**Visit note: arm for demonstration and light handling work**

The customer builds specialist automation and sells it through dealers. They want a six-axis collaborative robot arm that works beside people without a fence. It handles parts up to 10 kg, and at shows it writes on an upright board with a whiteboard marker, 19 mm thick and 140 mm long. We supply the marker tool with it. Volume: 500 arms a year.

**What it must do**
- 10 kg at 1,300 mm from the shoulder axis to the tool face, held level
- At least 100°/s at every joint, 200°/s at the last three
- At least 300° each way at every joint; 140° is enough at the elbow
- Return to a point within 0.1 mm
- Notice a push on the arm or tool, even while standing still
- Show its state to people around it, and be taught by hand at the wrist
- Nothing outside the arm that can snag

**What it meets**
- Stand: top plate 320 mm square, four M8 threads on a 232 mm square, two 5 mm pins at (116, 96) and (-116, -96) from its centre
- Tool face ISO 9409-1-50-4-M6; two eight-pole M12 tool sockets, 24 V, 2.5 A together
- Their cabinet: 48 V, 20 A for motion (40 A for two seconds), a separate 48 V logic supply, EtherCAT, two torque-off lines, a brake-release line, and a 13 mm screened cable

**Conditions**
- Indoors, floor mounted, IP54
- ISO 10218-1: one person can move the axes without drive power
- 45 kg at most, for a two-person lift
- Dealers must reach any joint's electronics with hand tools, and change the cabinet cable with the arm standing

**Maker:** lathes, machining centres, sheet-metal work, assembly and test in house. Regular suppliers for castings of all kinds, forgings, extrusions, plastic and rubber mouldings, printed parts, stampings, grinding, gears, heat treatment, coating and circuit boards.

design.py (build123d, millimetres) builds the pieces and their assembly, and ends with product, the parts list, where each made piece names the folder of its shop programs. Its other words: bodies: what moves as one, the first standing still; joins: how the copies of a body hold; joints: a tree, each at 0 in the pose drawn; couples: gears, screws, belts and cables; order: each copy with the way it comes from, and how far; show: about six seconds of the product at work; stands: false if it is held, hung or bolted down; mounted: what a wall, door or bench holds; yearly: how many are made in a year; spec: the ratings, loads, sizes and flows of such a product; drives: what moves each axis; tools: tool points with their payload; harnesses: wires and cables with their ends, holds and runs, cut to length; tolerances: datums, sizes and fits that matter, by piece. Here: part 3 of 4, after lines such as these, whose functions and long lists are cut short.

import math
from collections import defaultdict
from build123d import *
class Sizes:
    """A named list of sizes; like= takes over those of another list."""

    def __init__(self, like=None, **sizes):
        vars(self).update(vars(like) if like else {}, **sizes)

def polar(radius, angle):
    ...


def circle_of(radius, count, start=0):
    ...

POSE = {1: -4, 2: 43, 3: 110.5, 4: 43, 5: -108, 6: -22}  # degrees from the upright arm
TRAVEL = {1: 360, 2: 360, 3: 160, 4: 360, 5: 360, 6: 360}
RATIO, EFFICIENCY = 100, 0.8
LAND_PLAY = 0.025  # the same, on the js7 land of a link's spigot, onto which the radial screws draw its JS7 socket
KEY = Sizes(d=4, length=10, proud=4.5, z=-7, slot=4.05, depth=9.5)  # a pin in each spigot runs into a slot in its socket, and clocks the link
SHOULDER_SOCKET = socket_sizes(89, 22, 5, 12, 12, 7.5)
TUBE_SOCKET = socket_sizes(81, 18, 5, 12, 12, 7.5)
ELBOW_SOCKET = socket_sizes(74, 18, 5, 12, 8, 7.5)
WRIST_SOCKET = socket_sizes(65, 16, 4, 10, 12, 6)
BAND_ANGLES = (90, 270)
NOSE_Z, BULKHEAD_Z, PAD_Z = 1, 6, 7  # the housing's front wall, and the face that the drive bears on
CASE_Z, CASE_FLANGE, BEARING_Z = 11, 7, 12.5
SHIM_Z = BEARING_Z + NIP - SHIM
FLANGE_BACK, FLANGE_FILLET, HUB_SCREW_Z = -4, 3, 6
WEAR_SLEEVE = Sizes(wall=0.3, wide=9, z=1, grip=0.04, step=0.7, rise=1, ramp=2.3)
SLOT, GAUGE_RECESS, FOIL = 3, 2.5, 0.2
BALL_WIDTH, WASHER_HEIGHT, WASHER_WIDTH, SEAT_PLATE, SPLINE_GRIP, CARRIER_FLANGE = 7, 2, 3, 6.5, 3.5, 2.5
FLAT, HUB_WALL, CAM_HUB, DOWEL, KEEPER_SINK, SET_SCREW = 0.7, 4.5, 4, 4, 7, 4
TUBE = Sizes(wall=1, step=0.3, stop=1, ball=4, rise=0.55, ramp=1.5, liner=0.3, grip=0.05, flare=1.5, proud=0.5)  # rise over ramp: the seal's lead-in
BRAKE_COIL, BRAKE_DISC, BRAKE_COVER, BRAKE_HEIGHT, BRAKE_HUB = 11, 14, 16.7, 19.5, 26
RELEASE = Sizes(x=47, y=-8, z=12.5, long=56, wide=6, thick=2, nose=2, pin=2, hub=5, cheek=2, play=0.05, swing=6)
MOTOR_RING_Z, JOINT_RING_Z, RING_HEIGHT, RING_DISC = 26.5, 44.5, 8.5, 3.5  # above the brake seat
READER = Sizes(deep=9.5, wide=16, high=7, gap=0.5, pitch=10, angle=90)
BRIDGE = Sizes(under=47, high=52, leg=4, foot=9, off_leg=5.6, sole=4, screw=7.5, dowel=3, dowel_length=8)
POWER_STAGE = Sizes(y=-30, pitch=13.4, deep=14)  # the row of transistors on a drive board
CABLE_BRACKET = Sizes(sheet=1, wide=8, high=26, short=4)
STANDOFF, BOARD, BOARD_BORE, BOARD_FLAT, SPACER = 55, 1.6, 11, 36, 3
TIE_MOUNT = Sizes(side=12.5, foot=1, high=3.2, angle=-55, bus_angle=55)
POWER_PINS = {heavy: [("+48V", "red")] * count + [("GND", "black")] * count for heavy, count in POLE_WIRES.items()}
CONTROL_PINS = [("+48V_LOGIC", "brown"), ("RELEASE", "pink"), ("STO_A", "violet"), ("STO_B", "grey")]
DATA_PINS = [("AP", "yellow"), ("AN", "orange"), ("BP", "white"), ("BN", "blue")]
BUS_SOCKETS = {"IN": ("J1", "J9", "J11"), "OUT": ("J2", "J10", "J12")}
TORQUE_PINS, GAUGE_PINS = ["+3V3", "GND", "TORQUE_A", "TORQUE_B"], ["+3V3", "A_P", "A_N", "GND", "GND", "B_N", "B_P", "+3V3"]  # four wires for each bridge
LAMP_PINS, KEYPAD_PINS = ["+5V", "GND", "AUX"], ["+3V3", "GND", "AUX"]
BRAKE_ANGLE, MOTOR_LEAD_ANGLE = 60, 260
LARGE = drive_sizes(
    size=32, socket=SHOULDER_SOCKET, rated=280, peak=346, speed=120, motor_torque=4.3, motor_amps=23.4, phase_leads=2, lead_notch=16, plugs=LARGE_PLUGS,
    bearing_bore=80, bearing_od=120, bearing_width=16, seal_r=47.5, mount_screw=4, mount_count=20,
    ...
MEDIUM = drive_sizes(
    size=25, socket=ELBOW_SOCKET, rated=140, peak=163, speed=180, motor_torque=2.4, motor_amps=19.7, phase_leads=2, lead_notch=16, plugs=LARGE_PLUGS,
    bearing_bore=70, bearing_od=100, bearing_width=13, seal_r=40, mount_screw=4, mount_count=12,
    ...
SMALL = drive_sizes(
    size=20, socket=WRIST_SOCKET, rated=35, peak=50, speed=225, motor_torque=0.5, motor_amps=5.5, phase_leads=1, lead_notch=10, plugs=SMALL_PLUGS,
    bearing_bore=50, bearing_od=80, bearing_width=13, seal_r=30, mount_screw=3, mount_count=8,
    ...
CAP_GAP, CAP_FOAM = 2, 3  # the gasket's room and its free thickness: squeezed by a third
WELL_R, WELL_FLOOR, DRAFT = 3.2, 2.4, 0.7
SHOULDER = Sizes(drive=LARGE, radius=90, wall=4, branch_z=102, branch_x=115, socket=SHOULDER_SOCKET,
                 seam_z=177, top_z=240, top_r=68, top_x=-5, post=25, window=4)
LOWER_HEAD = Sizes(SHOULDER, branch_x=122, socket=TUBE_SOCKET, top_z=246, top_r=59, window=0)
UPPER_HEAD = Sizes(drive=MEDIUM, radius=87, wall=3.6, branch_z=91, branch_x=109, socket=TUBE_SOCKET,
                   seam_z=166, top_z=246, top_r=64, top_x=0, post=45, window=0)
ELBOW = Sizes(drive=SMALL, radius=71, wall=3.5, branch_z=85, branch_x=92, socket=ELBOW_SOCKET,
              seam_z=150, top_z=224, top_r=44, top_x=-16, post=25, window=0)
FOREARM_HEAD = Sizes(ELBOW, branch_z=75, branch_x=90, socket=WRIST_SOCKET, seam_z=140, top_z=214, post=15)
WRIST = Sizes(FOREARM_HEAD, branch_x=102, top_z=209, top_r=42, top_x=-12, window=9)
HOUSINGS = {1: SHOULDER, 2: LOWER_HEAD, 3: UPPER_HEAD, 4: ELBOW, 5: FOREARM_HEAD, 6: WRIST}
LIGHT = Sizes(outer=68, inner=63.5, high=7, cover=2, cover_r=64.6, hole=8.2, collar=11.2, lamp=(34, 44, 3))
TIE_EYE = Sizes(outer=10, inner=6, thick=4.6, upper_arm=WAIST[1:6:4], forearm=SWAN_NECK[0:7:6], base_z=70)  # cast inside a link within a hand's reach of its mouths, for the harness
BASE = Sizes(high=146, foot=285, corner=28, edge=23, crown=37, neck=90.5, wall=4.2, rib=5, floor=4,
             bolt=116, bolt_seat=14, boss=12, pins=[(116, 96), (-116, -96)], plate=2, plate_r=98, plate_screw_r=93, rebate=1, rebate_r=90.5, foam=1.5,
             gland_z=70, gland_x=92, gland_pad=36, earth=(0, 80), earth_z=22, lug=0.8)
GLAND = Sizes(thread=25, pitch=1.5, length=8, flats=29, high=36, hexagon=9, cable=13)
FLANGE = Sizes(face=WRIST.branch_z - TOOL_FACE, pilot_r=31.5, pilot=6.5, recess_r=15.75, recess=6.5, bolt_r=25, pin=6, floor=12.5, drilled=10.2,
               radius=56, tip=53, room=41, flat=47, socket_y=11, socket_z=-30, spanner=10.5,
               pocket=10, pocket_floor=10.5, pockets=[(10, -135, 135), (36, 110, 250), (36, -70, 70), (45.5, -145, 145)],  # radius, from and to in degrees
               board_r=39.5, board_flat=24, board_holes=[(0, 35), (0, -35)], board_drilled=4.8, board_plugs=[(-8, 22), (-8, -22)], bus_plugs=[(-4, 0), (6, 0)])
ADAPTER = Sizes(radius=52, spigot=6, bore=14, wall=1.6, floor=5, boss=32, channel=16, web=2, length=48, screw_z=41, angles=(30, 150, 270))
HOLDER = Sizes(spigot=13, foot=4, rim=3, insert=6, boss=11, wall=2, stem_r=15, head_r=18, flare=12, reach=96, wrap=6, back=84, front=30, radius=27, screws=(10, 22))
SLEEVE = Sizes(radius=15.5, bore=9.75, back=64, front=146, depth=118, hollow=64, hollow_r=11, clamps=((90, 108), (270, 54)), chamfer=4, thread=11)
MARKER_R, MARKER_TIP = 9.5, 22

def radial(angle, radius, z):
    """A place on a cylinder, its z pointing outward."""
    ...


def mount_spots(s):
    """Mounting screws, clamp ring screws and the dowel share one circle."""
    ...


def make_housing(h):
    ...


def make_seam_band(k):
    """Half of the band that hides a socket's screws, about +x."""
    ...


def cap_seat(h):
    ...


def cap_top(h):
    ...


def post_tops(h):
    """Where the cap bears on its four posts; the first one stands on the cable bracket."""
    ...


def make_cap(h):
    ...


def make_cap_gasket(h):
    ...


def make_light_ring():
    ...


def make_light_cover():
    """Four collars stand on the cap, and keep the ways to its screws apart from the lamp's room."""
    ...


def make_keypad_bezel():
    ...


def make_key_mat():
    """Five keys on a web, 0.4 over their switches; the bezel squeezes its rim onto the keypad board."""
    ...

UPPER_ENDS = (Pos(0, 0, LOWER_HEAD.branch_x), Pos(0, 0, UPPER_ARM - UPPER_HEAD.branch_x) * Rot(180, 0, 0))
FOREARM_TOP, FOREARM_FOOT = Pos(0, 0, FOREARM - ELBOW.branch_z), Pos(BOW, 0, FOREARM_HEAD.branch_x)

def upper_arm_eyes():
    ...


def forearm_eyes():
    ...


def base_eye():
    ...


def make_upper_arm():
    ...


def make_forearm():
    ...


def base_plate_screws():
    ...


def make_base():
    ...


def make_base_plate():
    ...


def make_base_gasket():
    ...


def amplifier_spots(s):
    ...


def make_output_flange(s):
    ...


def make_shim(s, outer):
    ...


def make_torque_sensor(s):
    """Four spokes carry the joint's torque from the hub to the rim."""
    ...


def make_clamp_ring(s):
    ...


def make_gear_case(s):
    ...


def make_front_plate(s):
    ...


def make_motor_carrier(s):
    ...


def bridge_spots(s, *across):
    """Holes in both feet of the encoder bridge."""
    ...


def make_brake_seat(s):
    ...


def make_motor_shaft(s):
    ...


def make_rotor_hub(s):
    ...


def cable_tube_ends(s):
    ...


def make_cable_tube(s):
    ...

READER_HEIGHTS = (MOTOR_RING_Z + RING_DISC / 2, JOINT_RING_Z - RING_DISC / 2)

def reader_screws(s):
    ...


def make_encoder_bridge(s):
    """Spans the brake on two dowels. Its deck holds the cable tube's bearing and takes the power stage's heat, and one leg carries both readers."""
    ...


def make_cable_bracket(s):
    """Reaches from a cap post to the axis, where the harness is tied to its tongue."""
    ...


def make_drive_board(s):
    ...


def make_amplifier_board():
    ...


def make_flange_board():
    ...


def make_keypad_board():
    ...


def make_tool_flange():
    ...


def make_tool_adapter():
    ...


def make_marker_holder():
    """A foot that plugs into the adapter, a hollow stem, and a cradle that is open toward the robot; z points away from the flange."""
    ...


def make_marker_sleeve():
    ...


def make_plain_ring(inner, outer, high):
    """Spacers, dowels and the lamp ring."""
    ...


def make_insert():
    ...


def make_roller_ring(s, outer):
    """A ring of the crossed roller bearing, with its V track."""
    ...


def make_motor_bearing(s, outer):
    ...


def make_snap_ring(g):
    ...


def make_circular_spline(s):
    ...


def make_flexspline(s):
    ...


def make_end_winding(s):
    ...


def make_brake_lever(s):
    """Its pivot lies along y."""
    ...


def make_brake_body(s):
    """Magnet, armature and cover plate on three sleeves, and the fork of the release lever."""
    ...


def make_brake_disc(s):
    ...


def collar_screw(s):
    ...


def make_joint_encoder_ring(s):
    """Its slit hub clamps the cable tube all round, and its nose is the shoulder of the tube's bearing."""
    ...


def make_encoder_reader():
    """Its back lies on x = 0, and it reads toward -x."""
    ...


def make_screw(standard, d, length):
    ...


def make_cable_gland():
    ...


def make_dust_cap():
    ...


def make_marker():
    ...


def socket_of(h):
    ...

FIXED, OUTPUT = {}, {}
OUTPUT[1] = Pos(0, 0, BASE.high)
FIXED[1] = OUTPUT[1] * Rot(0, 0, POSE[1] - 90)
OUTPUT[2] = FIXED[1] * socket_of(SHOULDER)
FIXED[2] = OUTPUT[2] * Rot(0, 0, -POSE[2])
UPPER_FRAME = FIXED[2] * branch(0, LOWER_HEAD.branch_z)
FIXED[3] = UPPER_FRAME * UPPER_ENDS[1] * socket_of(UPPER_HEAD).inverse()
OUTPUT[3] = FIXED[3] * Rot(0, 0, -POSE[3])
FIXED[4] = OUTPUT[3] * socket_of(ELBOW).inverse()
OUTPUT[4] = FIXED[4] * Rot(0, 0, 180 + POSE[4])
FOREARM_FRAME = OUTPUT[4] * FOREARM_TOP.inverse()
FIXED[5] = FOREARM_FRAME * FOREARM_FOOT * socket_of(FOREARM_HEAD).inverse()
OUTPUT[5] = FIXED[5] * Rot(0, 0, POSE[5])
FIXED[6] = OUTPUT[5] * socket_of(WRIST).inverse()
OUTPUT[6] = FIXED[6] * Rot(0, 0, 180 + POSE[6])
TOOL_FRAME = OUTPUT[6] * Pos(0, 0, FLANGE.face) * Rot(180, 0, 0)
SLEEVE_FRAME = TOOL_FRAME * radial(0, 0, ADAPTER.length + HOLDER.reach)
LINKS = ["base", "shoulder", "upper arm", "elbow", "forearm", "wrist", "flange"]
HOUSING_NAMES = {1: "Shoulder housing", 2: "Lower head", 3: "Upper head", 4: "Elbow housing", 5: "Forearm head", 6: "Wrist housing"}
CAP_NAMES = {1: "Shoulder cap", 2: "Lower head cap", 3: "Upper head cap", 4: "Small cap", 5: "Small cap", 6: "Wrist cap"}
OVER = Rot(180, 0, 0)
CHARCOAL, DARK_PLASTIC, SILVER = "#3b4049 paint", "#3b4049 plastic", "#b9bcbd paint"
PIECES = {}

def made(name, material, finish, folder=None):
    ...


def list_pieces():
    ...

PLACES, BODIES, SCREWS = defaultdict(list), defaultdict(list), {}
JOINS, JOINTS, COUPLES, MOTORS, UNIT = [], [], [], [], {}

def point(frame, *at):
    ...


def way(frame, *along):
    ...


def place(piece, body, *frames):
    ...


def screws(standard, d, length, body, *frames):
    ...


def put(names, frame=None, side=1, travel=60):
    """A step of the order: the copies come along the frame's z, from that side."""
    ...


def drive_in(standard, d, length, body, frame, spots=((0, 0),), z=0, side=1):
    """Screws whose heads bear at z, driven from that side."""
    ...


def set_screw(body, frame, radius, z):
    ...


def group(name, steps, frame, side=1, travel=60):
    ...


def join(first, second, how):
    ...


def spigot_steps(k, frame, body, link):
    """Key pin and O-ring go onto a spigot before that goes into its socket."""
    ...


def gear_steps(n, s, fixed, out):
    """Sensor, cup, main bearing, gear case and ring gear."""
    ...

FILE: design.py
def motor_steps(n, s, fixed):
    """Rotor and wave generator in the front plate, whose bearing locates them both ways; then the stator in its carrier, and the brake seat."""
    f, size, spinning = FIXED[n], s.size, f"J{n} rotor"
    shaft, cam = place(f"Motor shaft {size}", spinning, f), place(f"Wave generator {size}", spinning, f)
    plate, carrier, seat = (place(f"{name} {size}", fixed, f) for name in ("Front plate", "Motor carrier", "Brake seat"))
    stack = f * Pos(0, 0, s.stack_z)
    rotor, stator = place(f"Rotor {size}", spinning, stack), place(f"Stator {size}", fixed, stack)
    windings = place(f"End winding {size}", fixed, stack * OVER, stack * Pos(0, 0, s.stack))
    front, rear = (place(f"Motor bearing inner ring {size}", spinning, f * Pos(0, 0, z)) + place(f"Motor bearing outer ring {size}", fixed, f * Pos(0, 0, z))
                   for z in (s.front_ball_z, s.rear_ball_z))
    seal = place(f"Shaft seal {size}", fixed, f * Pos(0, 0, s.shaft_seal_z) * OVER)
    tube_seal = place(f"Tube seal {size}", spinning, f * Pos(0, 0, s.tube_seal_z) * OVER)
    bore_ring = place(f"Bore snap ring {size}", fixed, f * Pos(0, 0, s.plate_groove.low))
    shaft_ring = place(f"Shaft snap ring {size}", spinning, f * Pos(0, 0, s.shaft_groove.low))
    washer = place(f"Wave washer {size}", fixed, f * Pos(0, 0, s.rear_ball_z + BALL_WIDTH))
    hub = place(f"Rotor hub {size}", spinning, f) if s.hubbed else []
    for pair in ((rotor, hub or shaft), (stator, carrier)):  # each against a shoulder
        join(*pair, "glue")
    for pair in ((hub, shaft), (front, shaft), (rear, shaft), (cam, shaft), (seal, plate), (tube_seal, cam)):  # seals are sold oversize and drawn as fitted
        if pair[0]:
            join(*pair, "press")
    vars(UNIT[n]).update(cam=cam[0], stator=stator[0], rotor=rotor[0], winding=windings[1], seat=seat[0])
    spindle = group(f"J{n} spindle", [put(shaft), *(put([name], f, -1, 90) for name in hub + rotor), put(rear, f)], f)
    inlet = [put(plate), put(front, f), put(bore_ring, f), *spindle, put(shaft_ring, f, -1), put(seal, f, -1), put(cam, f, -1),
             set_screw(spinning, f, s.tail / 2 - FLAT, s.spline_z - CAM_HUB / 2), put(tube_seal, f, -1)]
    return [*group(f"J{n} input", inlet, f, 1, 160),
            drive_in("ISO4762", s.gear_screw, s.spline_length, fixed, f, s.spline_spots, s.plate_z + SPLINE_GRIP),
            *group(f"J{n} stator", [put(carrier), put(stator + windings, f)], f, 1, 120), put(washer, f, 1, 80), put(seat, f, 1, 80),
            drive_in("ISO4762", s.tie_screw, s.tie_length, fixed, f, s.tie_spots, s.brake_z)]


def rear_steps(n, s, fixed, out):
    """Brake, encoders, the bridge with the cable tube's bearing, and the drive board, on the brake seat."""
    seat, size, spinning = FIXED[n] * Pos(0, 0, s.brake_z), s.size, f"J{n} rotor"
    brake = place(f"Brake {size}", fixed, seat) + place(f"Brake disc {size}", spinning, seat)
    pivot, release = seat * Pos(RELEASE.x, RELEASE.y, RELEASE.z), f"J{n} brake release"
    brake += place(f"Brake lever {size}", release, pivot)
    JOINTS.append({"name": release, "type": "hinge", "on": fixed, "moves": release, "at": point(pivot, 0, 0, 0), "axis": way(pivot, 0, -1, 0),
                   "range": [0, RELEASE.swing], "holds_by": [brake[0], brake[2]]})  # the brake's own springs hold it back
    bracket = seat * Rot(0, 0, READER.angle) * Pos(s.bracket_r, 0, 0)
    readers = [place(f"{name} encoder reader {size}", fixed, bracket * Pos(0, 0, z))[0] for name, z in zip(("Motor", "Joint"), READER_HEIGHTS)]
    bridge, ring_seat, tube = place(f"Encoder bridge {size}", fixed, seat), seat * Pos(0, 0, JOINT_RING_Z) * OVER, [UNIT[n].tube]
    heads = [put(bridge), put(readers, seat, -1), put(screws("ISO4762", 2.5, 8, fixed, *[seat * at for at in reader_screws(s)]), seat * reader_screws(s)[0], 1, 10)]
    joint_ring = place(f"Joint encoder ring {size}", out, ring_seat)
    steady = [place(f"Tube bearing {part} ring {size}", body, seat * Pos(0, 0, BRIDGE.under))[0] for part, body in (("inner", out), ("outer", fixed))]
    dowels = place("Bridge dowel", fixed, *[seat * Pos(x, y, -BRIDGE.dowel_length / 2) for x, y in bridge_spots(s, 0)])
    liner = place(f"Tube liner {size}", out, OUTPUT[n])
    join(liner, tube, "press")
    join(joint_ring, tube, "clamp")
    join(steady, tube, "press")
    for dowel in dowels:
        join([dowel], [UNIT[n].seat], "press")
    if s is not SMALL:
        pad = place(f"Thermal pad {size}", fixed, seat * Pos(0, POWER_STAGE.y, BRIDGE.high))
        join(pad, bridge, "glue")
        heads.append(put(pad, seat))
    standoffs = place(f"Standoff {STANDOFF}", fixed, *[seat * Pos(x, y, 0) for x, y in s.posts])
    board = place(f"Drive board {size}", fixed, seat * Pos(0, 0, STANDOFF))
    arm = seat * Rot(0, 0, math.degrees(math.atan2(*s.posts[0][::-1]))) * Pos(CABLE_BRACKET.short, 0, STANDOFF + BOARD)
    tongue = place("Short cable bracket" if s is SMALL else "Long cable bracket", fixed, arm)
    h = HOUSINGS[n]
    posts = place(f"Standoff {h.post}", fixed, *[FIXED[n] * Pos(x, y, z - h.post) for x, y, z in post_tops(h)])
    vars(UNIT[n]).update(brake=brake[0], readers=readers, standoffs=standoffs, board=board[0], tongue=tongue[0])
    return [put(brake, seat), drive_in("ISO4762", 3, 25, fixed, seat, circle_of(s.brake_r - 4, 3, BRAKE_ANGLE), BRAKE_HEIGHT),
            set_screw(spinning, seat, s.tail / 2 - FLAT, BRAKE_HUB - 3),
            put(place(f"Motor encoder ring {size}", spinning, seat * Pos(0, 0, MOTOR_RING_Z)), seat), set_screw(spinning, seat, s.tail / 2 - FLAT, MOTOR_RING_Z + RING_HEIGHT - 2.5),
            put(joint_ring, seat), drive_in("ISO4762", 2.5, 8, out, ring_seat * collar_screw(s)), put(steady, seat), put(dowels, seat),
            *group(f"J{n} bridge", heads, seat), drive_in("ISO4762", 3, 10, fixed, seat, bridge_spots(s, BRIDGE.screw, -BRIDGE.screw), BRIDGE.sole) | {"travel": 70},
            put(liner, seat, -1, 190), put(standoffs, seat), put(board, seat), put(tongue, seat), put(posts, seat)]


def tie_mount_frame(n, angle=TIE_MOUNT.angle):
    s = HOUSINGS[n].drive
    return OUTPUT[n] * Rot(0, 0, angle) * Pos(s.amplifier_r - 2, 0, FLANGE_BACK - s.web) * OVER

def joint_steps(n):
    """A whole joint: the drive slides into its housing from the cap's side, and the output flange closes it from the front."""
    h, f, o = HOUSINGS[n], FIXED[n], OUTPUT[n]
    s = h.drive
    carried = n <= 2  # the housings of J1 and J2 turn on their outputs
    fixed, out = (LINKS[n], LINKS[n - 1]) if carried else (LINKS[n - 1], LINKS[n])
    axis = {"type": "hinge", "at": point(f, 0, 0, BEARING_Z), "axis": way(f, 0, 0, -1 if n in (2, 3) else 1)}
    JOINTS.append({"name": f"J{n}", "on": LINKS[n - 1], "moves": LINKS[n], **axis, "range": [-TRAVEL[n] - POSE[n], TRAVEL[n] - POSE[n]]})
    JOINTS.append({"name": f"J{n} rotor", "on": fixed, "moves": f"J{n} rotor", **axis})
    drive = gear_steps(n, s, fixed, out) + motor_steps(n, s, fixed) + rear_steps(n, s, fixed, out)
    web, u = FLANGE_BACK - s.web, UNIT[n]
    flange, shim = place(f"Output flange {s.size}", out, o), place(f"Inner shim {s.size}", out, o * Pos(0, 0, SHIM_Z))
    sleeve = place(f"Wear sleeve {s.size}", out, o * Pos(0, 0, WEAR_SLEEVE.z))
    join(sleeve, flange, "press")
    u.mounts = place("Tie mount", out, tie_mount_frame(n), *[tie_mount_frame(n, TIE_MOUNT.bus_angle)] * (h is WRIST))
    for mount in u.mounts:
        join([mount], flange, "glue")
    u.amplifier = place("Amplifier board", out, o * Pos(s.amplifier_r, 0, web - SPACER) * OVER)[0]
    COUPLES.append({"follows": f"J{n} rotor", "drive": f"J{n}", "ratio": RATIO if carried else -RATIO, "between": [u.cam, u.cup], "unit": True})
    MOTORS.append({"joint": f"J{n}", "by": [u.stator, u.rotor], "rated": s.rated, "peak": s.peak, "speed": s.speed, "brake": True})
    return [put(place(HOUSING_NAMES[n], fixed, f)), *group(f"J{n} drive", drive, f, 1, 240),
            drive_in("ISO4762", s.mount_screw, 16, fixed, f, mount_spots(s)[0], NOSE_Z, -1),
            *group(f"J{n} output", [put(flange), put(sleeve, f), put(shim, f)], f, -1), put(u.mounts, f, -1),
            drive_in("ISO4762", s.lug_screw, s.lug_length, out, o, [polar(s.lug_r, a) for a in s.lug_angles], HUB_SCREW_Z, -1),
            put(place("Spacer", out, *[o * Pos(x, y, web - SPACER) for x, y in amplifier_spots(s)]), f, -1), put([u.amplifier], f, -1),
            drive_in("ISO4762", 2.5, 8, out, o, amplifier_spots(s), web - SPACER - BOARD, -1), *spigot_steps(s.socket, o, out, flange)]


def seam_steps(k, frame, body, dark):
    """The radial screws of a socket, and the two halves of the band that hides them."""
    name = f"{'Dark' if dark else 'Silver'} band {2 * k.radius}"
    made(name, "aluminium 5052-H32", CHARCOAL if dark else SILVER, f"Seam band {2 * k.radius}")
    steps = [drive_in("ISO10642", k.screw, k.length, body, frame * radial(a, k.seat - k.sunk, k.screw_z)) for a in k.angles]
    for a in BAND_ANGLES:
        outward = frame * radial(a, k.radius, -k.width / 2)
        steps += [put(place(name, body, frame * Rot(0, 0, a)), outward, 1, k.radius + 15), drive_in("ISO7380", 3, 6, body, outward)]
    return steps


def flange_steps():
    f, o = FLANGE, OUTPUT[6]
    floor = f.face + f.floor
    mouths = [o * Pos(0, y, 0) * radial(180, f.flat, f.socket_z) for y in (f.socket_y, -f.socket_y)]
    return [put(place("Tool flange", "flange", o)), put(place("Tool socket", "flange", *mouths), mouths[0]), put(place("Dust cap", "flange", *[m * Pos(0, 0, 13) for m in mouths]), mouths[0]),
            put(place("Spacer", "flange", *[o * Pos(x, y, floor) for x, y in f.board_holes]), o), put(place("Flange board", "flange", o * Pos(0, 0, floor + SPACER)), o),
            drive_in("ISO4762", 2.5, 8, "flange", o, f.board_holes, floor + SPACER + BOARD)]


def cap_steps(n):
    h, f, body = HOUSINGS[n], FIXED[n], LINKS[n if n <= 2 else n - 1]
    top = f * cap_top(h).location
    cap = place(CAP_NAMES[n], body, f * Pos(0, 0, h.seam_z - FOREARM_HEAD.seam_z if h is ELBOW else 0))
    gasket = place(f"Cap gasket {2 * h.radius}", body, f * cap_seat(h).offset(-CAP_FOAM).location)
    join(gasket, cap, "glue")
    steps = [put(cap), put(gasket, f, -1)]
    if h is SHOULDER:
        lamp, light = place("Lamp ring", body, top), place("Light ring", body, top)
        cover = place("Light cover", body, top * Pos(0, 0, LIGHT.high - LIGHT.cover))
        for pair in ((lamp, cap), (light, cap), (cover, light)):
            join(*pair, "glue")
            steps.append(put(pair[0], top))
        join(cover, cap, "glue")
    if h is WRIST:
        board, mat, bezel = (place(name, body, top) for name in ("Keypad board", "Key mat", "Keypad bezel"))
        join(board, cap, "glue")
        join(bezel, cap, "glue")
        steps += [put(board, top), put(mat, top), put(bezel, top)]
    fixings = place("Sealing screw", body, *[f * Pos(x, y, z + WELL_FLOOR) for x, y, z in post_tops(h)])
    return [*group(f"J{n} cap", steps, f, 1, 120), put(fixings, f)]


def tool_steps():
    a, h, m, tool, sleeve = ADAPTER, HOLDER, SLEEVE, TOOL_FRAME, SLEEVE_FRAME
    adapter, dowel = place("Tool adapter", "flange", tool), place("Tool dowel", "flange", tool * Pos(FLANGE.bolt_r, 0, a.floor - 12))
    holder = place("Marker holder", "flange", tool * Pos(0, 0, a.length))
    seats = [tool * radial(angle, a.radius - a.wall - 0.3, a.screw_z) for angle in a.angles]
    inserts = place("Insert", "flange", *seats)
    join(dowel, adapter, "press")
    for insert in inserts:
        join([insert], holder, "glue")  # knurled, and set in epoxy
    return [*group("Adapter", [put(adapter), put(dowel, tool, -1)], tool), drive_in("ISO4762", 6, 12, "flange", tool, circle_of(FLANGE.bolt_r, 4, 45), a.floor),
            *group("Holder", [put(holder), *(put([insert], seat) for insert, seat in zip(inserts, seats))], tool),
            *[drive_in("ISO7380", 4, 8, "flange", tool * radial(angle, a.radius, a.screw_z)) for angle in a.angles],
            put(place("Marker sleeve", "flange", sleeve), sleeve, 1, 110), drive_in("ISO4762", 3, 16, "flange", sleeve * radial(270, h.radius - 5, 0), [(-z, 0) for z in h.screws]),
            put(place("Marker", "flange", sleeve * Pos(0, 0, m.front - m.depth)), sleeve, 1, 140),
            *[drive_in("ISO4762", 3, 16, "flange", sleeve * radial(angle, MARKER_R + 16, z)) for angle, z in m.clamps]]


def arm_steps():
    gland = radial(0, BASE.gland_x, BASE.gland_z)
    lower, upper, foot = UPPER_FRAME * UPPER_ENDS[0], UPPER_FRAME * UPPER_ENDS[1], FOREARM_FRAME * FOREARM_FOOT
    floor = Pos(0, 0, BASE.floor - BASE.plate)
    base, plate, gasket = place("Base", "base", Location()), place("Base plate", "base", floor), place("Base gasket", "base", Pos(0, 0, BASE.floor))
    waist, forearm = place("Upper arm", "upper arm", UPPER_FRAME), place("Forearm", "forearm", FOREARM_FRAME)
    join(gasket, plate, "glue")
    return [put(base), drive_in("ISO4762", 4, 8, "base", Location(), [BASE.earth], BASE.earth_z - BASE.lug, -1),
            *group("J1", joint_steps(1), OUTPUT[1]), *seam_steps(SHOULDER_SOCKET, OUTPUT[1], "base", dark=True),
            *group("J2", joint_steps(2), OUTPUT[2]), *seam_steps(SHOULDER_SOCKET, OUTPUT[2], "shoulder", dark=False),
            *group("Waist", [put(waist), *(step for end in (lower, upper) for step in spigot_steps(TUBE_SOCKET, end, "upper arm", waist))], lower),
            *seam_steps(TUBE_SOCKET, lower, "upper arm", dark=True),
            *group("J3", joint_steps(3), upper, -1), *seam_steps(TUBE_SOCKET, upper, "upper arm", dark=True),
            *group("J4", joint_steps(4), OUTPUT[3], -1), *seam_steps(ELBOW_SOCKET, OUTPUT[3], "elbow", dark=False),
            *group("Swan neck", [put(forearm), *spigot_steps(WRIST_SOCKET, foot, "forearm", forearm)], OUTPUT[4], -1), *seam_steps(WRIST_SOCKET, OUTPUT[4], "forearm", dark=False),
            *group("J5", joint_steps(5), foot, -1), *seam_steps(WRIST_SOCKET, foot, "forearm", dark=True),
            *group("J6", joint_steps(6), OUTPUT[5], -1), *seam_steps(WRIST_SOCKET, OUTPUT[5], "wrist", dark=False),
            *group("Flange unit", flange_steps(), OUTPUT[6], -1), *seam_steps(WRIST_SOCKET, OUTPUT[6], "flange", dark=True),
            *[step for n in HOUSINGS for step in cap_steps(n)],
            *group("Bottom", [put(plate), put(gasket, floor)], floor, -1), drive_in("ISO7380", 3, 8, "base", floor, base_plate_screws(), 0, -1),
            put(place("Cable gland", "base", gland), gland),  # it rides on the base cable, whose mated plugs have gone in through its hole
            *tool_steps()]


list_pieces()
ORDER = arm_steps()
PIECES["Button screw M3x6"]["finish"] = "zinc steel"  # the bright heads on the seam bands


def socket_fit(k, frame):
    return {"at": point(frame, k.bore, 0, k.screw_z), "size": "JS7"}


def land_fit(k, frame):
    return {"at": point(frame, k.bore - LAND_PLAY, 0, k.screw_z), "size": "js7"}


FITS = {"Base": [socket_fit(SHOULDER_SOCKET, OUTPUT[1])], "Tool flange": [socket_fit(WRIST_SOCKET, Location())],
        "Upper arm": [land_fit(TUBE_SOCKET, end) for end in UPPER_ENDS],
        "Forearm": [socket_fit(WRIST_SOCKET, FOREARM_TOP), land_fit(WRIST_SOCKET, FOREARM_FOOT)],
        **{HOUSING_NAMES[n]: [socket_fit(h.socket, socket_of(h))] for n, h in HOUSINGS.items()},
        **{f"Output flange {s.size}": [land_fit(s.socket, Location())] for s in (LARGE, MEDIUM, SMALL)}}

# Rails
#   +48 V         20 A, and 40 A for two seconds: the motor rail, from the cabinet, which holds its isolated supply, a 20 A breaker, precharge, braking resistor,
#                 contactors and stop button. J2 and J3 lifting 10 kg together at full speed take 28 A for under a second. Five AWG20 wires each way (25 A in their plugs) as far as J3
#   +48 V wrist   8 A slow fuse F3 on the J3 board; two AWG20 wires each way (10 A in the bundle) to J4, J5 and J6
#   +48 V logic   2.2 A from a supply of its own in the cabinet, 3 A fuse, one AWG22 wire. No stop cuts it: controllers, encoders, sensors and the tool stay live
#   RELEASE       48 V from the logic supply, 2 A fuse, one AWG26 wire, live only while the cabinet's guarded brake release button is held
#   +12 V  0.1 A  gate drivers, from U9 of each drive board, which runs only while STO_B is high
#   +5 V   1 A    encoders and lamp ring, from U10; +3.3 V 0.3 A for logic, torque amplifiers and keypad, from U11
#   +24 V  3 A    tool sockets, from U3 of the flange board on the logic rail, through a 2 A fuse for each socket and its three outputs, which are limited to 0.7 A each
# The stop button opens STO_A and STO_B. Either one alone, or a break in its wire, takes the torque off and applies the brakes, with no program involved.
# Without drive power one person frees a joint by the release button, or, with no power at all, by the lever on its brake under the cap. J2 and J3 are propped first.
# On each joint's drive board
#   motor          fuse F2, three-phase bridge Q1 to Q6, J3, "motor" leads; at rated and at peak torque 19 and 23.5 A (joints 1 and 2) and
#                  14.4 and 16.7 A (joint 3) in two AWG16 leads a phase, 4.8 and 6.9 A (joints 4 to 6) in one AWG18 lead; thermistor by the "winding" leads to J13
#   brake          fuse F1, Q7 under the coil (STO_A) and Q8 over it (STO_B), J4, "brake" leads; 0.25 A to lift, held at half of that; it also falls in when the motor rail is cut.
#                  RELEASE lifts it through a diode, Q10 and Q11
#   encoders       J5 and J6, "motor encoder" and "joint encoder" leads
#   torque sensor  two bridges, each by four "gauges" leads of its own, to two amplifiers, "torque" leads through the hollow axis to J7
#   lamp, keypad   J8 on the boards of J1 and J6
# Twist: all wires through the axes are loose, fine-stranded and no thicker than AWG20, which bears 2,550 degrees a metre. Between the bracket's tie and the liner's mouth
# alone lie 187 mm (size 32) and 161 mm (size 20): a full turn is 1,930 and 2,240 degrees a metre at most. The pairs have no jacket, and it changes their 12 mm lay by 7%.
HARNESSES = []
BUS_AMPS = {1: 4, 2: 4, 3: 3.2, 4: 4, 5: 3.6, 6: 1.8}  # in each wire of the motor rail that reaches a joint
LOGIC_AMPS = 2.2
CONTROL_WIRES = [("AWG22", LOGIC_AMPS), ("AWG26", 1.5), ("AWG26", 0.02), ("AWG26", 0.02)]
BUS_RADIUS = {True: 3.1, False: 2.4}  # of the bundle as far as J3, and beyond
TIE_DOWN, TIE_UP = 22, CABLE_BRACKET.high - 4  # below and above the drive board
SIGNAL_COLOURS = ("red", "black", "yellow", "white", "green", "blue", "grey", "orange")
# Free lengths: of a joint's leads by its size, of the bus between its ties, and from a tie to the three plugs beside the axis or at the side.
LEAD_LENGTHS = {size: dict(zip(("motor", "winding", "brake", "motor encoder", "joint encoder", "gauges", "amplifier", "axis", "torque"), lengths))
                for size, lengths in {32: (155, 110, 92, 77, 70, 79, 65, 270, 44), 25: (162, 114, 92, 77, 68, 72, 60, 238, 44), 20: (130, 114, 88, 68, 60, 67, 52, 231, 44)}.items()}
BUS_LENGTHS = (342, 374, (228, 264, 208), 319, (276, 348, 195), 314, 238)
TAILS = {size: dict(zip(("axis", "side"), lengths))
         for size, lengths in {32: ((70, 75, 65), (105, 90, 75)), 25: ((65, 75, 65), (105, 90, 75)), 20: ((60, 60, 55), (95, 95, 80))}.items()}
# The plug pairs in the base lie in a loop along its wall: kind, angle from the gland, and height.
BASE_PLUGS = {"power": ("Micro-Fit 2x5", 70, 66), "earth": ("bullet", 95, 86), "control": ("Micro-Fit 2x2", 120, 50), "data": ("Micro-Fit 1x4", 145, 38)}
BASE_LOOP = 62
BASE_TAILS, CABLE_TAILS = {"power": 240, "control": 185, "data": 160}, {"power": 88, "earth": 112, "control": 138, "data": 162}
TOOL_WIRES = [("red", 2), ("blue", 2), ("white", 0.01), ("brown", 0.01), ("green", 0.01), ("yellow", 0.5), ("grey", 0.5), ("pink", 0.5)]  # colour, amps


def harness(name, after, ends, runs, wires, holds=None, **more):
    HARNESSES.append({"name": name, "after": after, "ends": ends, "holds": holds or {}, "runs": runs, "wires": wires, **more})


def plug(board, ref, **more):
    return {"board": board, "ref": ref, **more}


def lead(copy, frame, at, out, row, pitch, by="lead"):
    return {"on": copy, "by": by, "at": point(frame, *at), "out": way(frame, *out), "row": way(frame, *row), "pitch": pitch}


def along(frame, *points):
    return [point(frame, *p) for p in points]


def wires(nets, size, colours, amps):
    return [[net, f"a.{k}", f"b.{k}", f"{size} {colour} flex PTFE", amps] for k, (net, colour) in enumerate(zip(nets, colours), 1) if net]


def signals(*nets, amps=0.05):
    return wires(nets, "AWG28", SIGNAL_COLOURS, amps)


def twisted_pair(start, end, cores):
    return {"kind": "2x0.05 thin-wall PTFE twisted pair, unjacketed, torsion-rated robot cable", "d": 1, "from": start, "to": end, "cores": [[net, str(a), str(b), colour, 0.02] for net, a, b, colour in cores]}


def board_frame(n):
    return FIXED[n] * Pos(0, 0, HOUSINGS[n].drive.board_z)


def tongue_tie(n, x, y):
    at = Vector(x, y).rotate(Axis.Z, math.degrees(math.atan2(*HOUSINGS[n].drive.posts[0][::-1])))
    return {"tie": UNIT[n].tongue, "at": point(board_frame(n), at.X, at.Y, TIE_UP), "along": way(FIXED[n], 0, 0, 1)}


def mount_tie(mount, frame, radius):
    return {"tie": mount, "at": point(frame, 0, 0, TIE_MOUNT.high + radius), "along": way(frame, 1, 0, 0)}


def eye_tie(link, frame, radius):
    return {"tie": link, "at": point(frame, TIE_EYE.outer + radius + 0.3, 0, 0), "along": way(frame, 0, 0, 1)}


def joint_leads(n):
    """What a joint is tested with before it joins the arm."""
    s, u, f, o, top = HOUSINGS[n].drive, UNIT[n], FIXED[n], OUTPUT[n], board_frame(n)
    edge, long, notch, rim = s.seat_r + 3.5, LEAD_LENGTHS[s.size], f * Rot(0, 0, MOTOR_LEAD_ANGLE), s.stator_od / 2 - s.stator_rim
    phases = wires("UVW" * s.phase_leads, "AWG18" if s is SMALL else "AWG16", ("brown", "black", "grey") * 2, s.amps / s.phase_leads)
    out, over = (1, 14) if s is SMALL else (5, 34)
    harness(f"J{n} motor", f"@J{n} stator", {"a": lead(u.winding, notch, (rim, 0, s.collar_z), (1, 0, 0), (0, 1, 0), 2.1), "b": plug(u.board, "J3", after=u.tongue)},
            [["a", long["motor"], *along(top, (0, -edge - out, -STANDOFF), (0, -edge - out, over)), "b"]], phases)
    thermistor = lead(u.winding, notch, (rim, 1 - s.lead_notch / 2, s.collar_z), (1, 0, 0), (0, 0, 1), 1)
    harness(f"J{n} winding", f"@J{n} stator", {"a": thermistor, "b": plug(u.board, "J13", after=u.tongue)},
            [["a", long["winding"], *along(top, (*polar(edge, 248), -STANDOFF), (*polar(edge, 250), 8)), "b"]], signals("WINDING", "GND", amps=0.01))
    harness(f"J{n} brake", u.tongue, {"a": lead(u.brake, f, (-s.brake_r, 0, s.brake_z + 6), (-1, 0, 0), (0, 1, 0), 1.5), "b": plug(u.board, "J4")},
            [["a", long["brake"], *along(top, (-edge, 0, -20), (-edge, 0, 8)), "b"]], wires(("BRAKE_HIGH", "BRAKE_LOW"), "AWG26", ("red", "blue"), 0.25))
    for reader, name, ref, z, side in zip(u.readers, ("motor", "joint"), ("J5", "J6"), READER_HEIGHTS, (1, -1)):
        head, x = f * Rot(0, 0, READER.angle) * Pos(s.bracket_r - READER.deep / 2, 0, s.brake_z + z), side * (s.bridge / 2 + 3)
        ends = {"a": lead(reader, head, (0, -side * READER.wide / 2, 0), (0, -side, 0), (1, 0, 0), 1), "b": plug(u.board, ref, keyed="by the lead's length and label")}
        harness(f"J{n} {name} encoder", u.tongue, ends, [["a", long[f"{name} encoder"], *along(top, (x, s.bracket_r + 2, z + 2 - STANDOFF), (*polar(edge, 90 - 15 * side), 0)), "b"]],
                signals("+5V", "GND", f"{name.upper()}_CLK", f"{name.upper()}_DATA"))
    mouth, front = cable_tube_ends(s)[0] - TUBE.stop, FLANGE_BACK - s.web - SPACER - BOARD
    harness(f"J{n} gauges", u.amplifier, {"a": lead(u.gauges, o, (s.hub_r - 0.9, 0, mouth - FOIL), (0, 0, -1), (0, 1, 0), 0.8), "b": plug(u.amplifier, "J2")},
            [["a", long["gauges"], *along(o, (s.hub_r + 1, 3, front - 4)), "b"]], wires(GAUGE_PINS, "AWG30", SIGNAL_COLOURS, 0.01))
    harness(f"J{n} torque", u.amplifier, {"a": plug(u.amplifier, "J1"), "b": plug(u.board, "J7", keyed="by its five poles")},
            [["a", long["amplifier"], point(tie_mount_frame(n), 10, -5, 8), "mount", long["axis"], point(o, *polar(s.tube_r - 4, TIE_MOUNT.angle), mouth + 4),
              *([point(o, *polar(s.tube_r / 2, TIE_MOUNT.angle / 2), s.spline_z)] if n == 1 else []), "tie", long["torque"], "b"]],
            signals(*TORQUE_PINS[:2]), {"mount": mount_tie(u.mounts[0], tie_mount_frame(n), 1.1), "tie": tongue_tie(n, 2.9, 3.4)},
            cables=[twisted_pair("a", "b", [(TORQUE_PINS[k], k + 1, k + 1, SIGNAL_COLOURS[k]) for k in (2, 3)])])


def bus_wires(to):
    """The single wires that reach joint 1 to 6. Its logic returns by the motor rail's black wires."""
    feed = {"+48V": "+48V_WRIST>+48V"} if to == 4 else {}
    power = [[feed.get(net, net), f"OUT power.{k}", f"IN power.{k}", f"AWG20 {colour} flex PTFE", BUS_AMPS[to]] for k, (net, colour) in enumerate(POWER_PINS[to <= 3], 1)]
    control = [[net, f"OUT control.{k}", f"IN control.{k}", f"{size} {colour} flex PTFE", amps] for k, ((net, colour), (size, amps)) in enumerate(zip(CONTROL_PINS, CONTROL_WIRES), 1)]
    return power + control


def bus_pairs():
    """EtherCAT, each way in a twisted pair of 100 ohm."""
    cores = [(f"OUT_{line}>IN_{line}", k, k, colour) for k, (line, colour) in enumerate(DATA_PINS, 1)]
    return [twisted_pair("OUT data", "IN data", pair) for pair in (cores[:2], cores[2:])]


def bus_end(n, port):
    """One end of a stretch of the bus: its plugs, their tails to the tie, the tie, and the way on, down the hollow axis or out of the branch."""
    h, f, top = HOUSINGS[n], FIXED[n], board_frame(n)
    s, radius = h.drive, BUS_RADIUS[n + (port == "OUT") <= 3]
    where = "axis" if (port == "IN") == (s is LARGE) else "side"
    if where == "axis":
        tie, on = tongue_tie(n, CABLE_BRACKET.short - radius, -1), along(f, (0, 0, s.brake_z), (0, 0, BEARING_Z), (0, 0, 0))
    else:
        x, y = s.posts[0]
        tie = {"tie": UNIT[n].standoffs[0], "at": point(top, x + 3.2 + radius, y, -TIE_DOWN), "along": way(f, 0, 0, 1)}
        on = along(f, (*polar(s.seat_r + 6, 38), s.brake_z - 2), (h.branch_x - 10, 2, h.branch_z))
    ends, tails, heights = {}, [], (36, 33, 30) if where == "axis" else (32, 29, 21)
    for name, ref, (x, y), long, z in zip(("power", "control", "data"), BUS_SOCKETS[port], s.plugs[where], TAILS[s.size][where], heights):
        ends[f"{port} {name}"] = plug(UNIT[n].board, ref, keyed="by its place and label")
        over = [(x / 2, y / 2, z)] if where == "axis" else [(x + 8, y + 7, z), (BOARD_FLAT + z / 4, 24 + y / 2, 4)]
        tails.append([f"{port} {name}", long, *along(top, *over), port])
    return Sizes(ends=ends, tails=tails, tie=tie, on=on)


def bus_stretch(n):
    """From joint n to the next, made and tested with all its plugs on. It leaves J3 to J5 down their own axes, and reaches J2 up its axis."""
    a, b = bus_end(n, "OUT"), bus_end(n + 1, "IN")
    holds, after = {"OUT": a.tie, "IN": b.tie}, f"@J{n + 1}"
    between = [["OUT", BUS_LENGTHS[n], *a.on, *b.on[::-1], "IN"]]  # loose wires where they twist
    if n == 2:  # braid along the upper arm, tied to its two eyes
        (first, middle, last), after = BUS_LENGTHS[n], "@Waist"
        holds["eye"], holds["far eye"] = (eye_tie("Upper arm-1", UPPER_FRAME * at, BUS_RADIUS[True]) for at in upper_arm_eyes())
        between = [{"via": ["OUT", first, *a.on, "eye", middle, "far eye", last, *b.on[::-1], "IN"], "cover": "braid"}]
    if n == 4:  # tied into the forearm on the bench, through each of its mouths, and in braid from the first eye on
        (first, middle, last), after = BUS_LENGTHS[n], "Forearm-1"
        holds["eye"], holds["far eye"] = (eye_tie("Forearm-1", FOREARM_FRAME * at, BUS_RADIUS[False]) for at in forearm_eyes())
        between = [["OUT", first, *a.on, "eye"], {"via": ["eye", middle, "far eye", last, *b.on[::-1], "IN"], "cover": "braid"}]
        for late in (a.tie, *a.ends.values()):
            late["after"] = "@Swan neck"
    if "eye" in holds:
        for late in (b.tie, *b.ends.values()):
            late["after"] = f"@J{n + 1}"
    harness(f"Bus J{n} to J{n + 1}", after, a.ends | b.ends, [*a.tails, *between, *b.tails], bus_wires(n + 1), holds, cables=bus_pairs())


def base_plug(name, side, mate, **more):
    """One half of a plug pair in the base. side: 1 the cable's, -1 the arm's."""
    kind, angle, z = BASE_PLUGS[name]
    at = Rot(0, 0, angle)
    return {"by": kind, "mates": mate, "at": point(at, BASE_LOOP, 0, z), "out": way(at, 0, -side, 0), "row": way(at, 1, 0, 0), "keyed": "by its housing", **more}


def base_bus():
    """From the plugs in the base up J1's axis. Its tails are long enough to be drawn out through the gland's hole."""
    b, end, eye = BASE, bus_end(1, "IN"), base_eye()
    ends = {f"OUT {name}": base_plug(name, -1, f"Base cable.{name}") for name in BASE_TAILS}
    tails = [{"via": ["eye", long, *([*polar(BASE_LOOP, angle), z] for angle, z in ((250, 42), (215, 42), (180, BASE_PLUGS[name][2]))), f"OUT {name}"], "cover": "braid"}
             for name, long in BASE_TAILS.items()]
    harness("Bus base to J1", "@J1", ends | end.ends, [*end.tails, ["IN", BUS_LENGTHS[0], *end.on, "eye"], *tails], bus_wires(1),
            {"IN": end.tie, "eye": eye_tie("Base-1", eye, BUS_RADIUS[True])}, cables=bus_pairs())
    stud = {"on": "Cap screw M4x8-1", "by": "ring M4", "at": [*b.earth, b.earth_z], "out": [0, -1, 0], "row": [0, 0, -1]}
    harness("Earth", "Cap screw M4x8-1", {"stud": stud, "OUT earth": base_plug("earth", -1, "Base cable.earth")},
            [["stud", 175, [-5, 20, b.earth_z + 10], [-35, 15, b.gland_z], [-45, 45, BASE_PLUGS["earth"][2]], "OUT earth"]],
            [["PE", "OUT earth.1", "stud.1", "2.5 mm2 green-yellow flex"]])


def base_cable():
    """It ends in four unlike plugs, which go on after the gland, so that this stays on the cable. They are staggered to pass the gland's M25 hole one by one:
    with the gland unscrewed the pairs are drawn out and parted, and the cable is changed from outside, with the arm left standing.
    """
    b, gland = BASE, "Cable gland-1"
    cores = [[net, end.removeprefix("IN "), wire.removesuffix(" flex PTFE").replace("AWG20", "0.75 mm2"), amps] for net, _, end, wire, amps in bus_wires(1)]
    cores += [[f"OUT_{line}", f"data.{k}", f"AWG26 {colour}", 0.02] for k, (line, colour) in enumerate(DATA_PINS, 1)] + [["PE", "earth.1", "2.5 mm2 green-yellow"]]
    ends = {"cabinet": {"by": "open", "at": [b.gland_x + 135, 0, 0.5], "out": [-0.259, 0, 0.966]}, "strip": {"by": "strip", "at": [b.gland_x - 12, 0, b.gland_z], "along": [-1, 0, 0]},
            **{name: base_plug(name, 1, f"{'Earth' if name == 'earth' else 'Bus base to J1'}.OUT {name}", fitted_in_place=True) for name in BASE_PLUGS}}
    # it goes on for 6 m to the cabinet, and its screen ends in the gland
    cable = {"kind": "10x0.75 + 1x2.5 + 1x0.34 + 3x0.14 + 2x2x0.14 screened robot cable", "d": GLAND.cable, "from": "cabinet", "to": "strip",
             "cores": [[net, str(k), str(k), *wire] for k, (net, _, *wire) in enumerate(cores, 1)]}
    holds = {"gland": {"by": gland, "at": [b.gland_x + GLAND.high - 10, 0, b.gland_z], "along": [1, 0, 0], "after": gland}}
    tails = [{"via": ["strip", long, name], **({"cover": "twisted"} if name == "data" else {})} for name, long in CABLE_TAILS.items()]
    harness("Base cable", "@Bottom", ends, [["cabinet", 144, "gland", 38, "strip"], *tails], [[net, f"strip.{k}", *rest] for k, (net, *rest) in enumerate(cores, 1)], holds, cables=[cable])


def flange_leads():
    """The flange has the logic rail alone. The bus is tied to J6's output flange, so that no twist reaches the plugs on the flange board."""
    f, o, end, mount = FLANGE, OUTPUT[6], bus_end(6, "OUT"), tie_mount_frame(6, TIE_MOUNT.bus_angle)
    ends = {f"IN {name}": plug("Flange board-1", ref, keyed="by its label") for name, ref in zip(("control", "data"), BUS_SOCKETS["IN"][1:])}
    runs = [*end.tails, ["OUT", BUS_LENGTHS[6], *end.on, "IN"],
            ["IN", 85, point(mount, 11, -9, 6), *along(o, (0, 36, -16), (-4, 16, -6)), "IN control"], ["IN", 75, point(mount, 11, 9, 9), *along(o, (30, 8, -23)), "IN data"]]
    supply = [[net, start, f"IN control.{k}", f"AWG22 {colour} flex PTFE", LOGIC_AMPS]
              for k, (start, (net, colour)) in enumerate((("OUT control.1", CONTROL_PINS[0]), ("OUT power.4", POWER_PINS[False][3])), 1)]
    harness("Bus J6 to flange", "@J6", end.ends | ends, runs, supply, {"OUT": end.tie, "IN": mount_tie(UNIT[6].mounts[1], mount, 1.6)}, cables=bus_pairs())
    for k, side in enumerate((1, -1)):
        nets = [f"TOOL{k + 1}_FUSED", "GND", *(f"{kind}{3 * k + i}" for kind in ("DI", "DO") for i in (1, 2, 3))]
        ends = {"a": lead(f"Tool socket-{k + 1}", o, (8 - f.flat, side * f.socket_y, f.socket_z), (1, 0, 0), (0, 1, 0), 1.1), "b": plug("Flange board-1", f"J{2 + k}", keyed="by its side")}
        harness(f"Tool socket {k + 1}", "Flange board-1", ends, [["a", 42, *along(o, (-20, side * 18, f.socket_z + 13.5)), "b"]],
                [[net, f"a.{pin}", f"b.{pin}", f"AWG24 {colour} PTFE", amps] for pin, (net, (colour, amps)) in enumerate(zip(nets, TOOL_WIRES), 1)])


def cap_leads():
    """Long enough to be plugged in before the cap goes on."""
    top = FIXED[1] * cap_top(SHOULDER).location
    harness("Lamp", "@J2", {"a": lead("Lamp ring-1", top, (-LIGHT.lamp[0], 0, LIGHT.lamp[2] / 2), (1, 0, 0), (0, 1, 0), 1), "b": plug(UNIT[1].board, "J8", keyed="by its three poles")},
            [["a", 150, *along(top, (-8, 0, 2), (1, 0, -6)), *along(board_frame(1), (5, 25, 42), (0, 42, 30), (18, 26, 22)), "b"]], signals(*LAMP_PINS, amps=0.4))
    harness("Keypad", "@Flange unit", {"a": plug("Keypad board-1", "J1"), "b": plug(UNIT[6].board, "J8", keyed="by its three poles")},
            [["a", 110, *along(board_frame(6), (-12, 18, 38), (-6, 34, 26), (14, 22, 24)), "b"]], signals(*KEYPAD_PINS))


base_bus()
base_cable()
for joint in HOUSINGS:
    joint_leads(joint)
    if joint < 6:
        bus_stretch(joint)
flange_leads()
cap_leads()

STROKES = [(0, -10.1, -0.3, -1.8, 7.7, -7.2), (3.9, -13.6, -6.1, -5.1, 16.5, -11.1), (11, -7.5, -17, -9.9, 23.5, -9.6), (16.6, -0.2, -30.6, -13.2, 31.3, -9),
           (16.6, 11.7, -28.8, -14.1, 19.3, -2.2), (9.5, 4.9, -12.5, -8.5, 8.9, -1), (0, 0, 0, 0, 0, 0)]
BOW_OUT = (-70, -35, -30, -43, -30, 360)


def move(angles, seconds):
    return {"move": {f"J{n}": angle for n, angle in enumerate(angles, 1)}, "seconds": seconds}


def copies(name, piece=None):
    piece = piece or make_screw(*SCREWS[name])
    return [frame * piece for frame in PLACES[name]]


if __name__ == "__main__":
    assembly = Compound(children=[
        *copies("Base", make_base()),  # Base
        *copies("Amplifier board", make_amplifier_board()),  # Amplifier board
        *copies("Base gasket", make_base_gasket()),  # Base gasket
        *copies("Base plate", make_base_plate()),  # Base plate
        *copies("Brake seat 20", make_brake_seat(SMALL)),  # Brake seat 20
        *copies("Brake seat 25", make_brake_seat(MEDIUM)),  # Brake seat 25
        *copies("Brake seat 32", make_brake_seat(LARGE)),  # Brake seat 32
        *copies("Cable tube 20", make_cable_tube(SMALL)),  # Cable tube 20
        *copies("Cable tube 25", make_cable_tube(MEDIUM)),  # Cable tube 25
        *copies("Cable tube 32", make_cable_tube(LARGE)),  # Cable tube 32
        *copies("Cap gasket 142", make_cap_gasket(WRIST)),  # Cap gasket 142
        *copies("Cap gasket 174", make_cap_gasket(UPPER_HEAD)),  # Cap gasket 174
        *copies("Cap gasket 180", make_cap_gasket(LOWER_HEAD)),  # Cap gasket 180
        *copies("Clamp ring 20", make_clamp_ring(SMALL)),  # Clamp ring 20
        *copies("Clamp ring 25", make_clamp_ring(MEDIUM)),  # Clamp ring 25
        *copies("Clamp ring 32", make_clamp_ring(LARGE)),  # Clamp ring 32

        *copies("Dark band 130", make_seam_band(WRIST_SOCKET)),  # Dark band 130
        *copies("Dark band 162", make_seam_band(TUBE_SOCKET)),  # Dark band 162
        *copies("Dark band 178", make_seam_band(SHOULDER_SOCKET)),  # Dark band 178
        *copies("Drive board 20", make_drive_board(SMALL)),  # Drive board 20
        *copies("Drive board 25", make_drive_board(MEDIUM)),  # Drive board 25
        *copies("Drive board 32", make_drive_board(LARGE)),  # Drive board 32
        *copies("Elbow housing", make_housing(ELBOW)),  # Elbow housing
        *copies("Encoder bridge 20", make_encoder_bridge(SMALL)),  # Encoder bridge 20
        *copies("Encoder bridge 25", make_encoder_bridge(MEDIUM)),  # Encoder bridge 25
        *copies("Encoder bridge 32", make_encoder_bridge(LARGE)),  # Encoder bridge 32
        *copies("Flange board", make_flange_board()),  # Flange board
        *copies("Forearm", make_forearm()),  # Forearm
        *copies("Forearm head", make_housing(FOREARM_HEAD)),  # Forearm head
        *copies("Front plate 20", make_front_plate(SMALL)),  # Front plate 20
        *copies("Front plate 25", make_front_plate(MEDIUM)),  # Front plate 25
        *copies("Front plate 32", make_front_plate(LARGE)),  # Front plate 32
        *copies("Gear case 20", make_gear_case(SMALL)),  # Gear case 20
        *copies("Gear case 25", make_gear_case(MEDIUM)),  # Gear case 25
        *copies("Gear case 32", make_gear_case(LARGE)),  # Gear case 32
        *copies("Inner shim 20", make_shim(SMALL, outer=False)),  # Inner shim 20
        *copies("Inner shim 25", make_shim(MEDIUM, outer=False)),  # Inner shim 25
        *copies("Inner shim 32", make_shim(LARGE, outer=False)),  # Inner shim 32
        *copies("Key mat", make_key_mat()),  # Key mat
        *copies("Keypad bezel", make_keypad_bezel()),  # Keypad bezel
        *copies("Keypad board", make_keypad_board()),  # Keypad board
        *copies("Light cover", make_light_cover()),  # Light cover
        *copies("Light ring", make_light_ring()),  # Light ring
        *copies("Long cable bracket", make_cable_bracket(LARGE)),  # Long cable bracket
        *copies("Lower head", make_housing(LOWER_HEAD)),  # Lower head
        *copies("Lower head cap", make_cap(LOWER_HEAD)),  # Lower head cap
        *copies("Marker holder", make_marker_holder()),  # Marker holder
        *copies("Marker sleeve", make_marker_sleeve()),  # Marker sleeve
        *copies("Motor carrier 20", make_motor_carrier(SMALL)),  # Motor carrier 20
        *copies("Motor carrier 25", make_motor_carrier(MEDIUM)),  # Motor carrier 25
        *copies("Motor carrier 32", make_motor_carrier(LARGE)),  # Motor carrier 32
        *copies("Motor shaft 20", make_motor_shaft(SMALL)),  # Motor shaft 20
        *copies("Motor shaft 25", make_motor_shaft(MEDIUM)),  # Motor shaft 25
        *copies("Motor shaft 32", make_motor_shaft(LARGE)),  # Motor shaft 32
        *copies("Outer shim 20", make_shim(SMALL, outer=True)),  # Outer shim 20
        *copies("Outer shim 25", make_shim(MEDIUM, outer=True)),  # Outer shim 25
        *copies("Outer shim 32", make_shim(LARGE, outer=True)),  # Outer shim 32
        *copies("Output flange 20", make_output_flange(SMALL)),  # Output flange 20
        *copies("Output flange 25", make_output_flange(MEDIUM)),  # Output flange 25
        *copies("Output flange 32", make_output_flange(LARGE)),  # Output flange 32
        *copies("Rotor hub 25", make_rotor_hub(MEDIUM)),  # Rotor hub 25
        *copies("Rotor hub 32", make_rotor_hub(LARGE)),  # Rotor hub 32
        *copies("Short cable bracket", make_cable_bracket(SMALL)),  # Short cable bracket
        *copies("Shoulder cap", make_cap(SHOULDER)),  # Shoulder cap
        *copies("Shoulder housing", make_housing(SHOULDER)),  # Shoulder housing
        *copies("Silver band 130", make_seam_band(WRIST_SOCKET)),  # Silver band 130
        *copies("Silver band 148", make_seam_band(ELBOW_SOCKET)),  # Silver band 148
        *copies("Silver band 178", make_seam_band(SHOULDER_SOCKET)),  # Silver band 178
        *copies("Small cap", make_cap(FOREARM_HEAD)),  # Small cap
        *copies("Tool adapter", make_tool_adapter()),  # Tool adapter
        *copies("Tool flange", make_tool_flange()),  # Tool flange
        *copies("Torque sensor 20", make_torque_sensor(SMALL)),  # Torque sensor 20
        *copies("Torque sensor 25", make_torque_sensor(MEDIUM)),  # Torque sensor 25
        *copies("Torque sensor 32", make_torque_sensor(LARGE)),  # Torque sensor 32
        *copies("Upper arm", make_upper_arm()),  # Upper arm
        *copies("Upper head", make_housing(UPPER_HEAD)),  # Upper head
        *copies("Upper head cap", make_cap(UPPER_HEAD)),  # Upper head cap
        *copies("Wrist cap", make_cap(WRIST)),  # Wrist cap
        *copies("Wrist housing", make_housing(WRIST)),  # Wrist housing
        *copies("Bore snap ring 20", make_snap_ring(SMALL.plate_groove)),  # Bore snap ring 20
        *copies("Bore snap ring 25", make_snap_ring(MEDIUM.plate_groove)),  # Bore snap ring 25
        *copies("Bore snap ring 32", make_snap_ring(LARGE.plate_groove)),  # Bore snap ring 32
        *copies("Brake 20", make_brake_body(SMALL)),  # Brake 20
        *copies("Brake 25", make_brake_body(MEDIUM)),  # Brake 25
        *copies("Brake 32", make_brake_body(LARGE)),  # Brake 32
        *copies("Brake disc 20", make_brake_disc(SMALL)),  # Brake disc 20
        *copies("Brake disc 25", make_brake_disc(MEDIUM)),  # Brake disc 25
        *copies("Brake disc 32", make_brake_disc(LARGE)),  # Brake disc 32
        *copies("Brake lever 20", make_brake_lever(SMALL)),  # Brake lever 20
        *copies("Brake lever 25", make_brake_lever(MEDIUM)),  # Brake lever 25
        *copies("Brake lever 32", make_brake_lever(LARGE)),  # Brake lever 32
        *copies("Bridge dowel", make_plain_ring(0, BRIDGE.dowel / 2, BRIDGE.dowel_length)),  # Bridge dowel
        *copies("Cable gland", make_cable_gland()),  # Cable gland
        *copies("Circular spline 20", make_circular_spline(SMALL)),  # Circular spline 20
        *copies("Circular spline 25", make_circular_spline(MEDIUM)),  # Circular spline 25
        *copies("Circular spline 32", make_circular_spline(LARGE)),  # Circular spline 32
        *copies("Dowel", make_plain_ring(0, DOWEL / 2, 16)),  # Dowel
        *copies("Dust cap", make_dust_cap()),  # Dust cap
        *copies("End winding 20", make_end_winding(SMALL)),  # End winding 20
        *copies("End winding 25", make_end_winding(MEDIUM)),  # End winding 25
        *copies("End winding 32", make_end_winding(LARGE)),  # End winding 32
        *copies("Flexspline 20", make_flexspline(SMALL)),  # Flexspline 20
        *copies("Flexspline 25", make_flexspline(MEDIUM)),  # Flexspline 25
        *copies("Flexspline 32", make_flexspline(LARGE)),  # Flexspline 32
        *copies("Insert", make_insert()),  # Insert
        *copies("Joint encoder reader 20", make_encoder_reader()),  # Joint encoder reader 20
        *copies("Joint encoder reader 25", make_encoder_reader()),  # Joint encoder reader 25
        *copies("Joint encoder reader 32", make_encoder_reader()),  # Joint encoder reader 32
        *copies("Joint encoder ring 20", make_joint_encoder_ring(SMALL)),  # Joint encoder ring 20
        *copies("Joint encoder ring 25", make_joint_encoder_ring(MEDIUM)),  # Joint encoder ring 25
        *copies("Joint encoder ring 32", make_joint_encoder_ring(LARGE)),  # Joint encoder ring 32
        *copies("Key pin", make_plain_ring(0, KEY.d / 2, KEY.length)),  # Key pin
        *copies("Lamp ring", make_plain_ring(*LIGHT.lamp)),  # Lamp ring
        *copies("Main bearing inner ring 20", make_roller_ring(SMALL, outer=False)),  # Main bearing inner ring 20
        *copies("Main bearing inner ring 25", make_roller_ring(MEDIUM, outer=False)),  # Main bearing inner ring 25
        *copies("Main bearing inner ring 32", make_roller_ring(LARGE, outer=False)),  # Main bearing inner ring 32
        *copies("Main bearing outer ring 20", make_roller_ring(SMALL, outer=True)),  # Main bearing outer ring 20
        *copies("Main bearing outer ring 25", make_roller_ring(MEDIUM, outer=True)),  # Main bearing outer ring 25
        *copies("Main bearing outer ring 32", make_roller_ring(LARGE, outer=True)),  # Main bearing outer ring 32
        *copies("Marker", make_marker()),  # Marker
        *copies("Motor bearing inner ring 20", make_motor_bearing(SMALL, outer=False)),  # Motor bearing inner ring 20
        *copies("Motor bearing inner ring 25", make_motor_bearing(MEDIUM, outer=False)),  # Motor bearing inner ring 25
        *copies("Motor bearing inner ring 32", make_motor_bearing(LARGE, outer=False)),  # Motor bearing inner ring 32
        *copies("Motor bearing outer ring 20", make_motor_bearing(SMALL, outer=True)),  # Motor bearing outer ring 20
        *copies("Motor bearing outer ring 25", make_motor_bearing(MEDIUM, outer=True)),  # Motor bearing outer ring 25
        *copies("Motor bearing outer ring 32", make_motor_bearing(LARGE, outer=True)),  # Motor bearing outer ring 32
        *copies("Motor encoder reader 20", make_encoder_reader()),  # Motor encoder reader 20
        *copies("Motor encoder reader 25", make_encoder_reader()),  # Motor encoder reader 25
        *copies("Motor encoder reader 32", make_encoder_reader()),  # Motor encoder reader 32
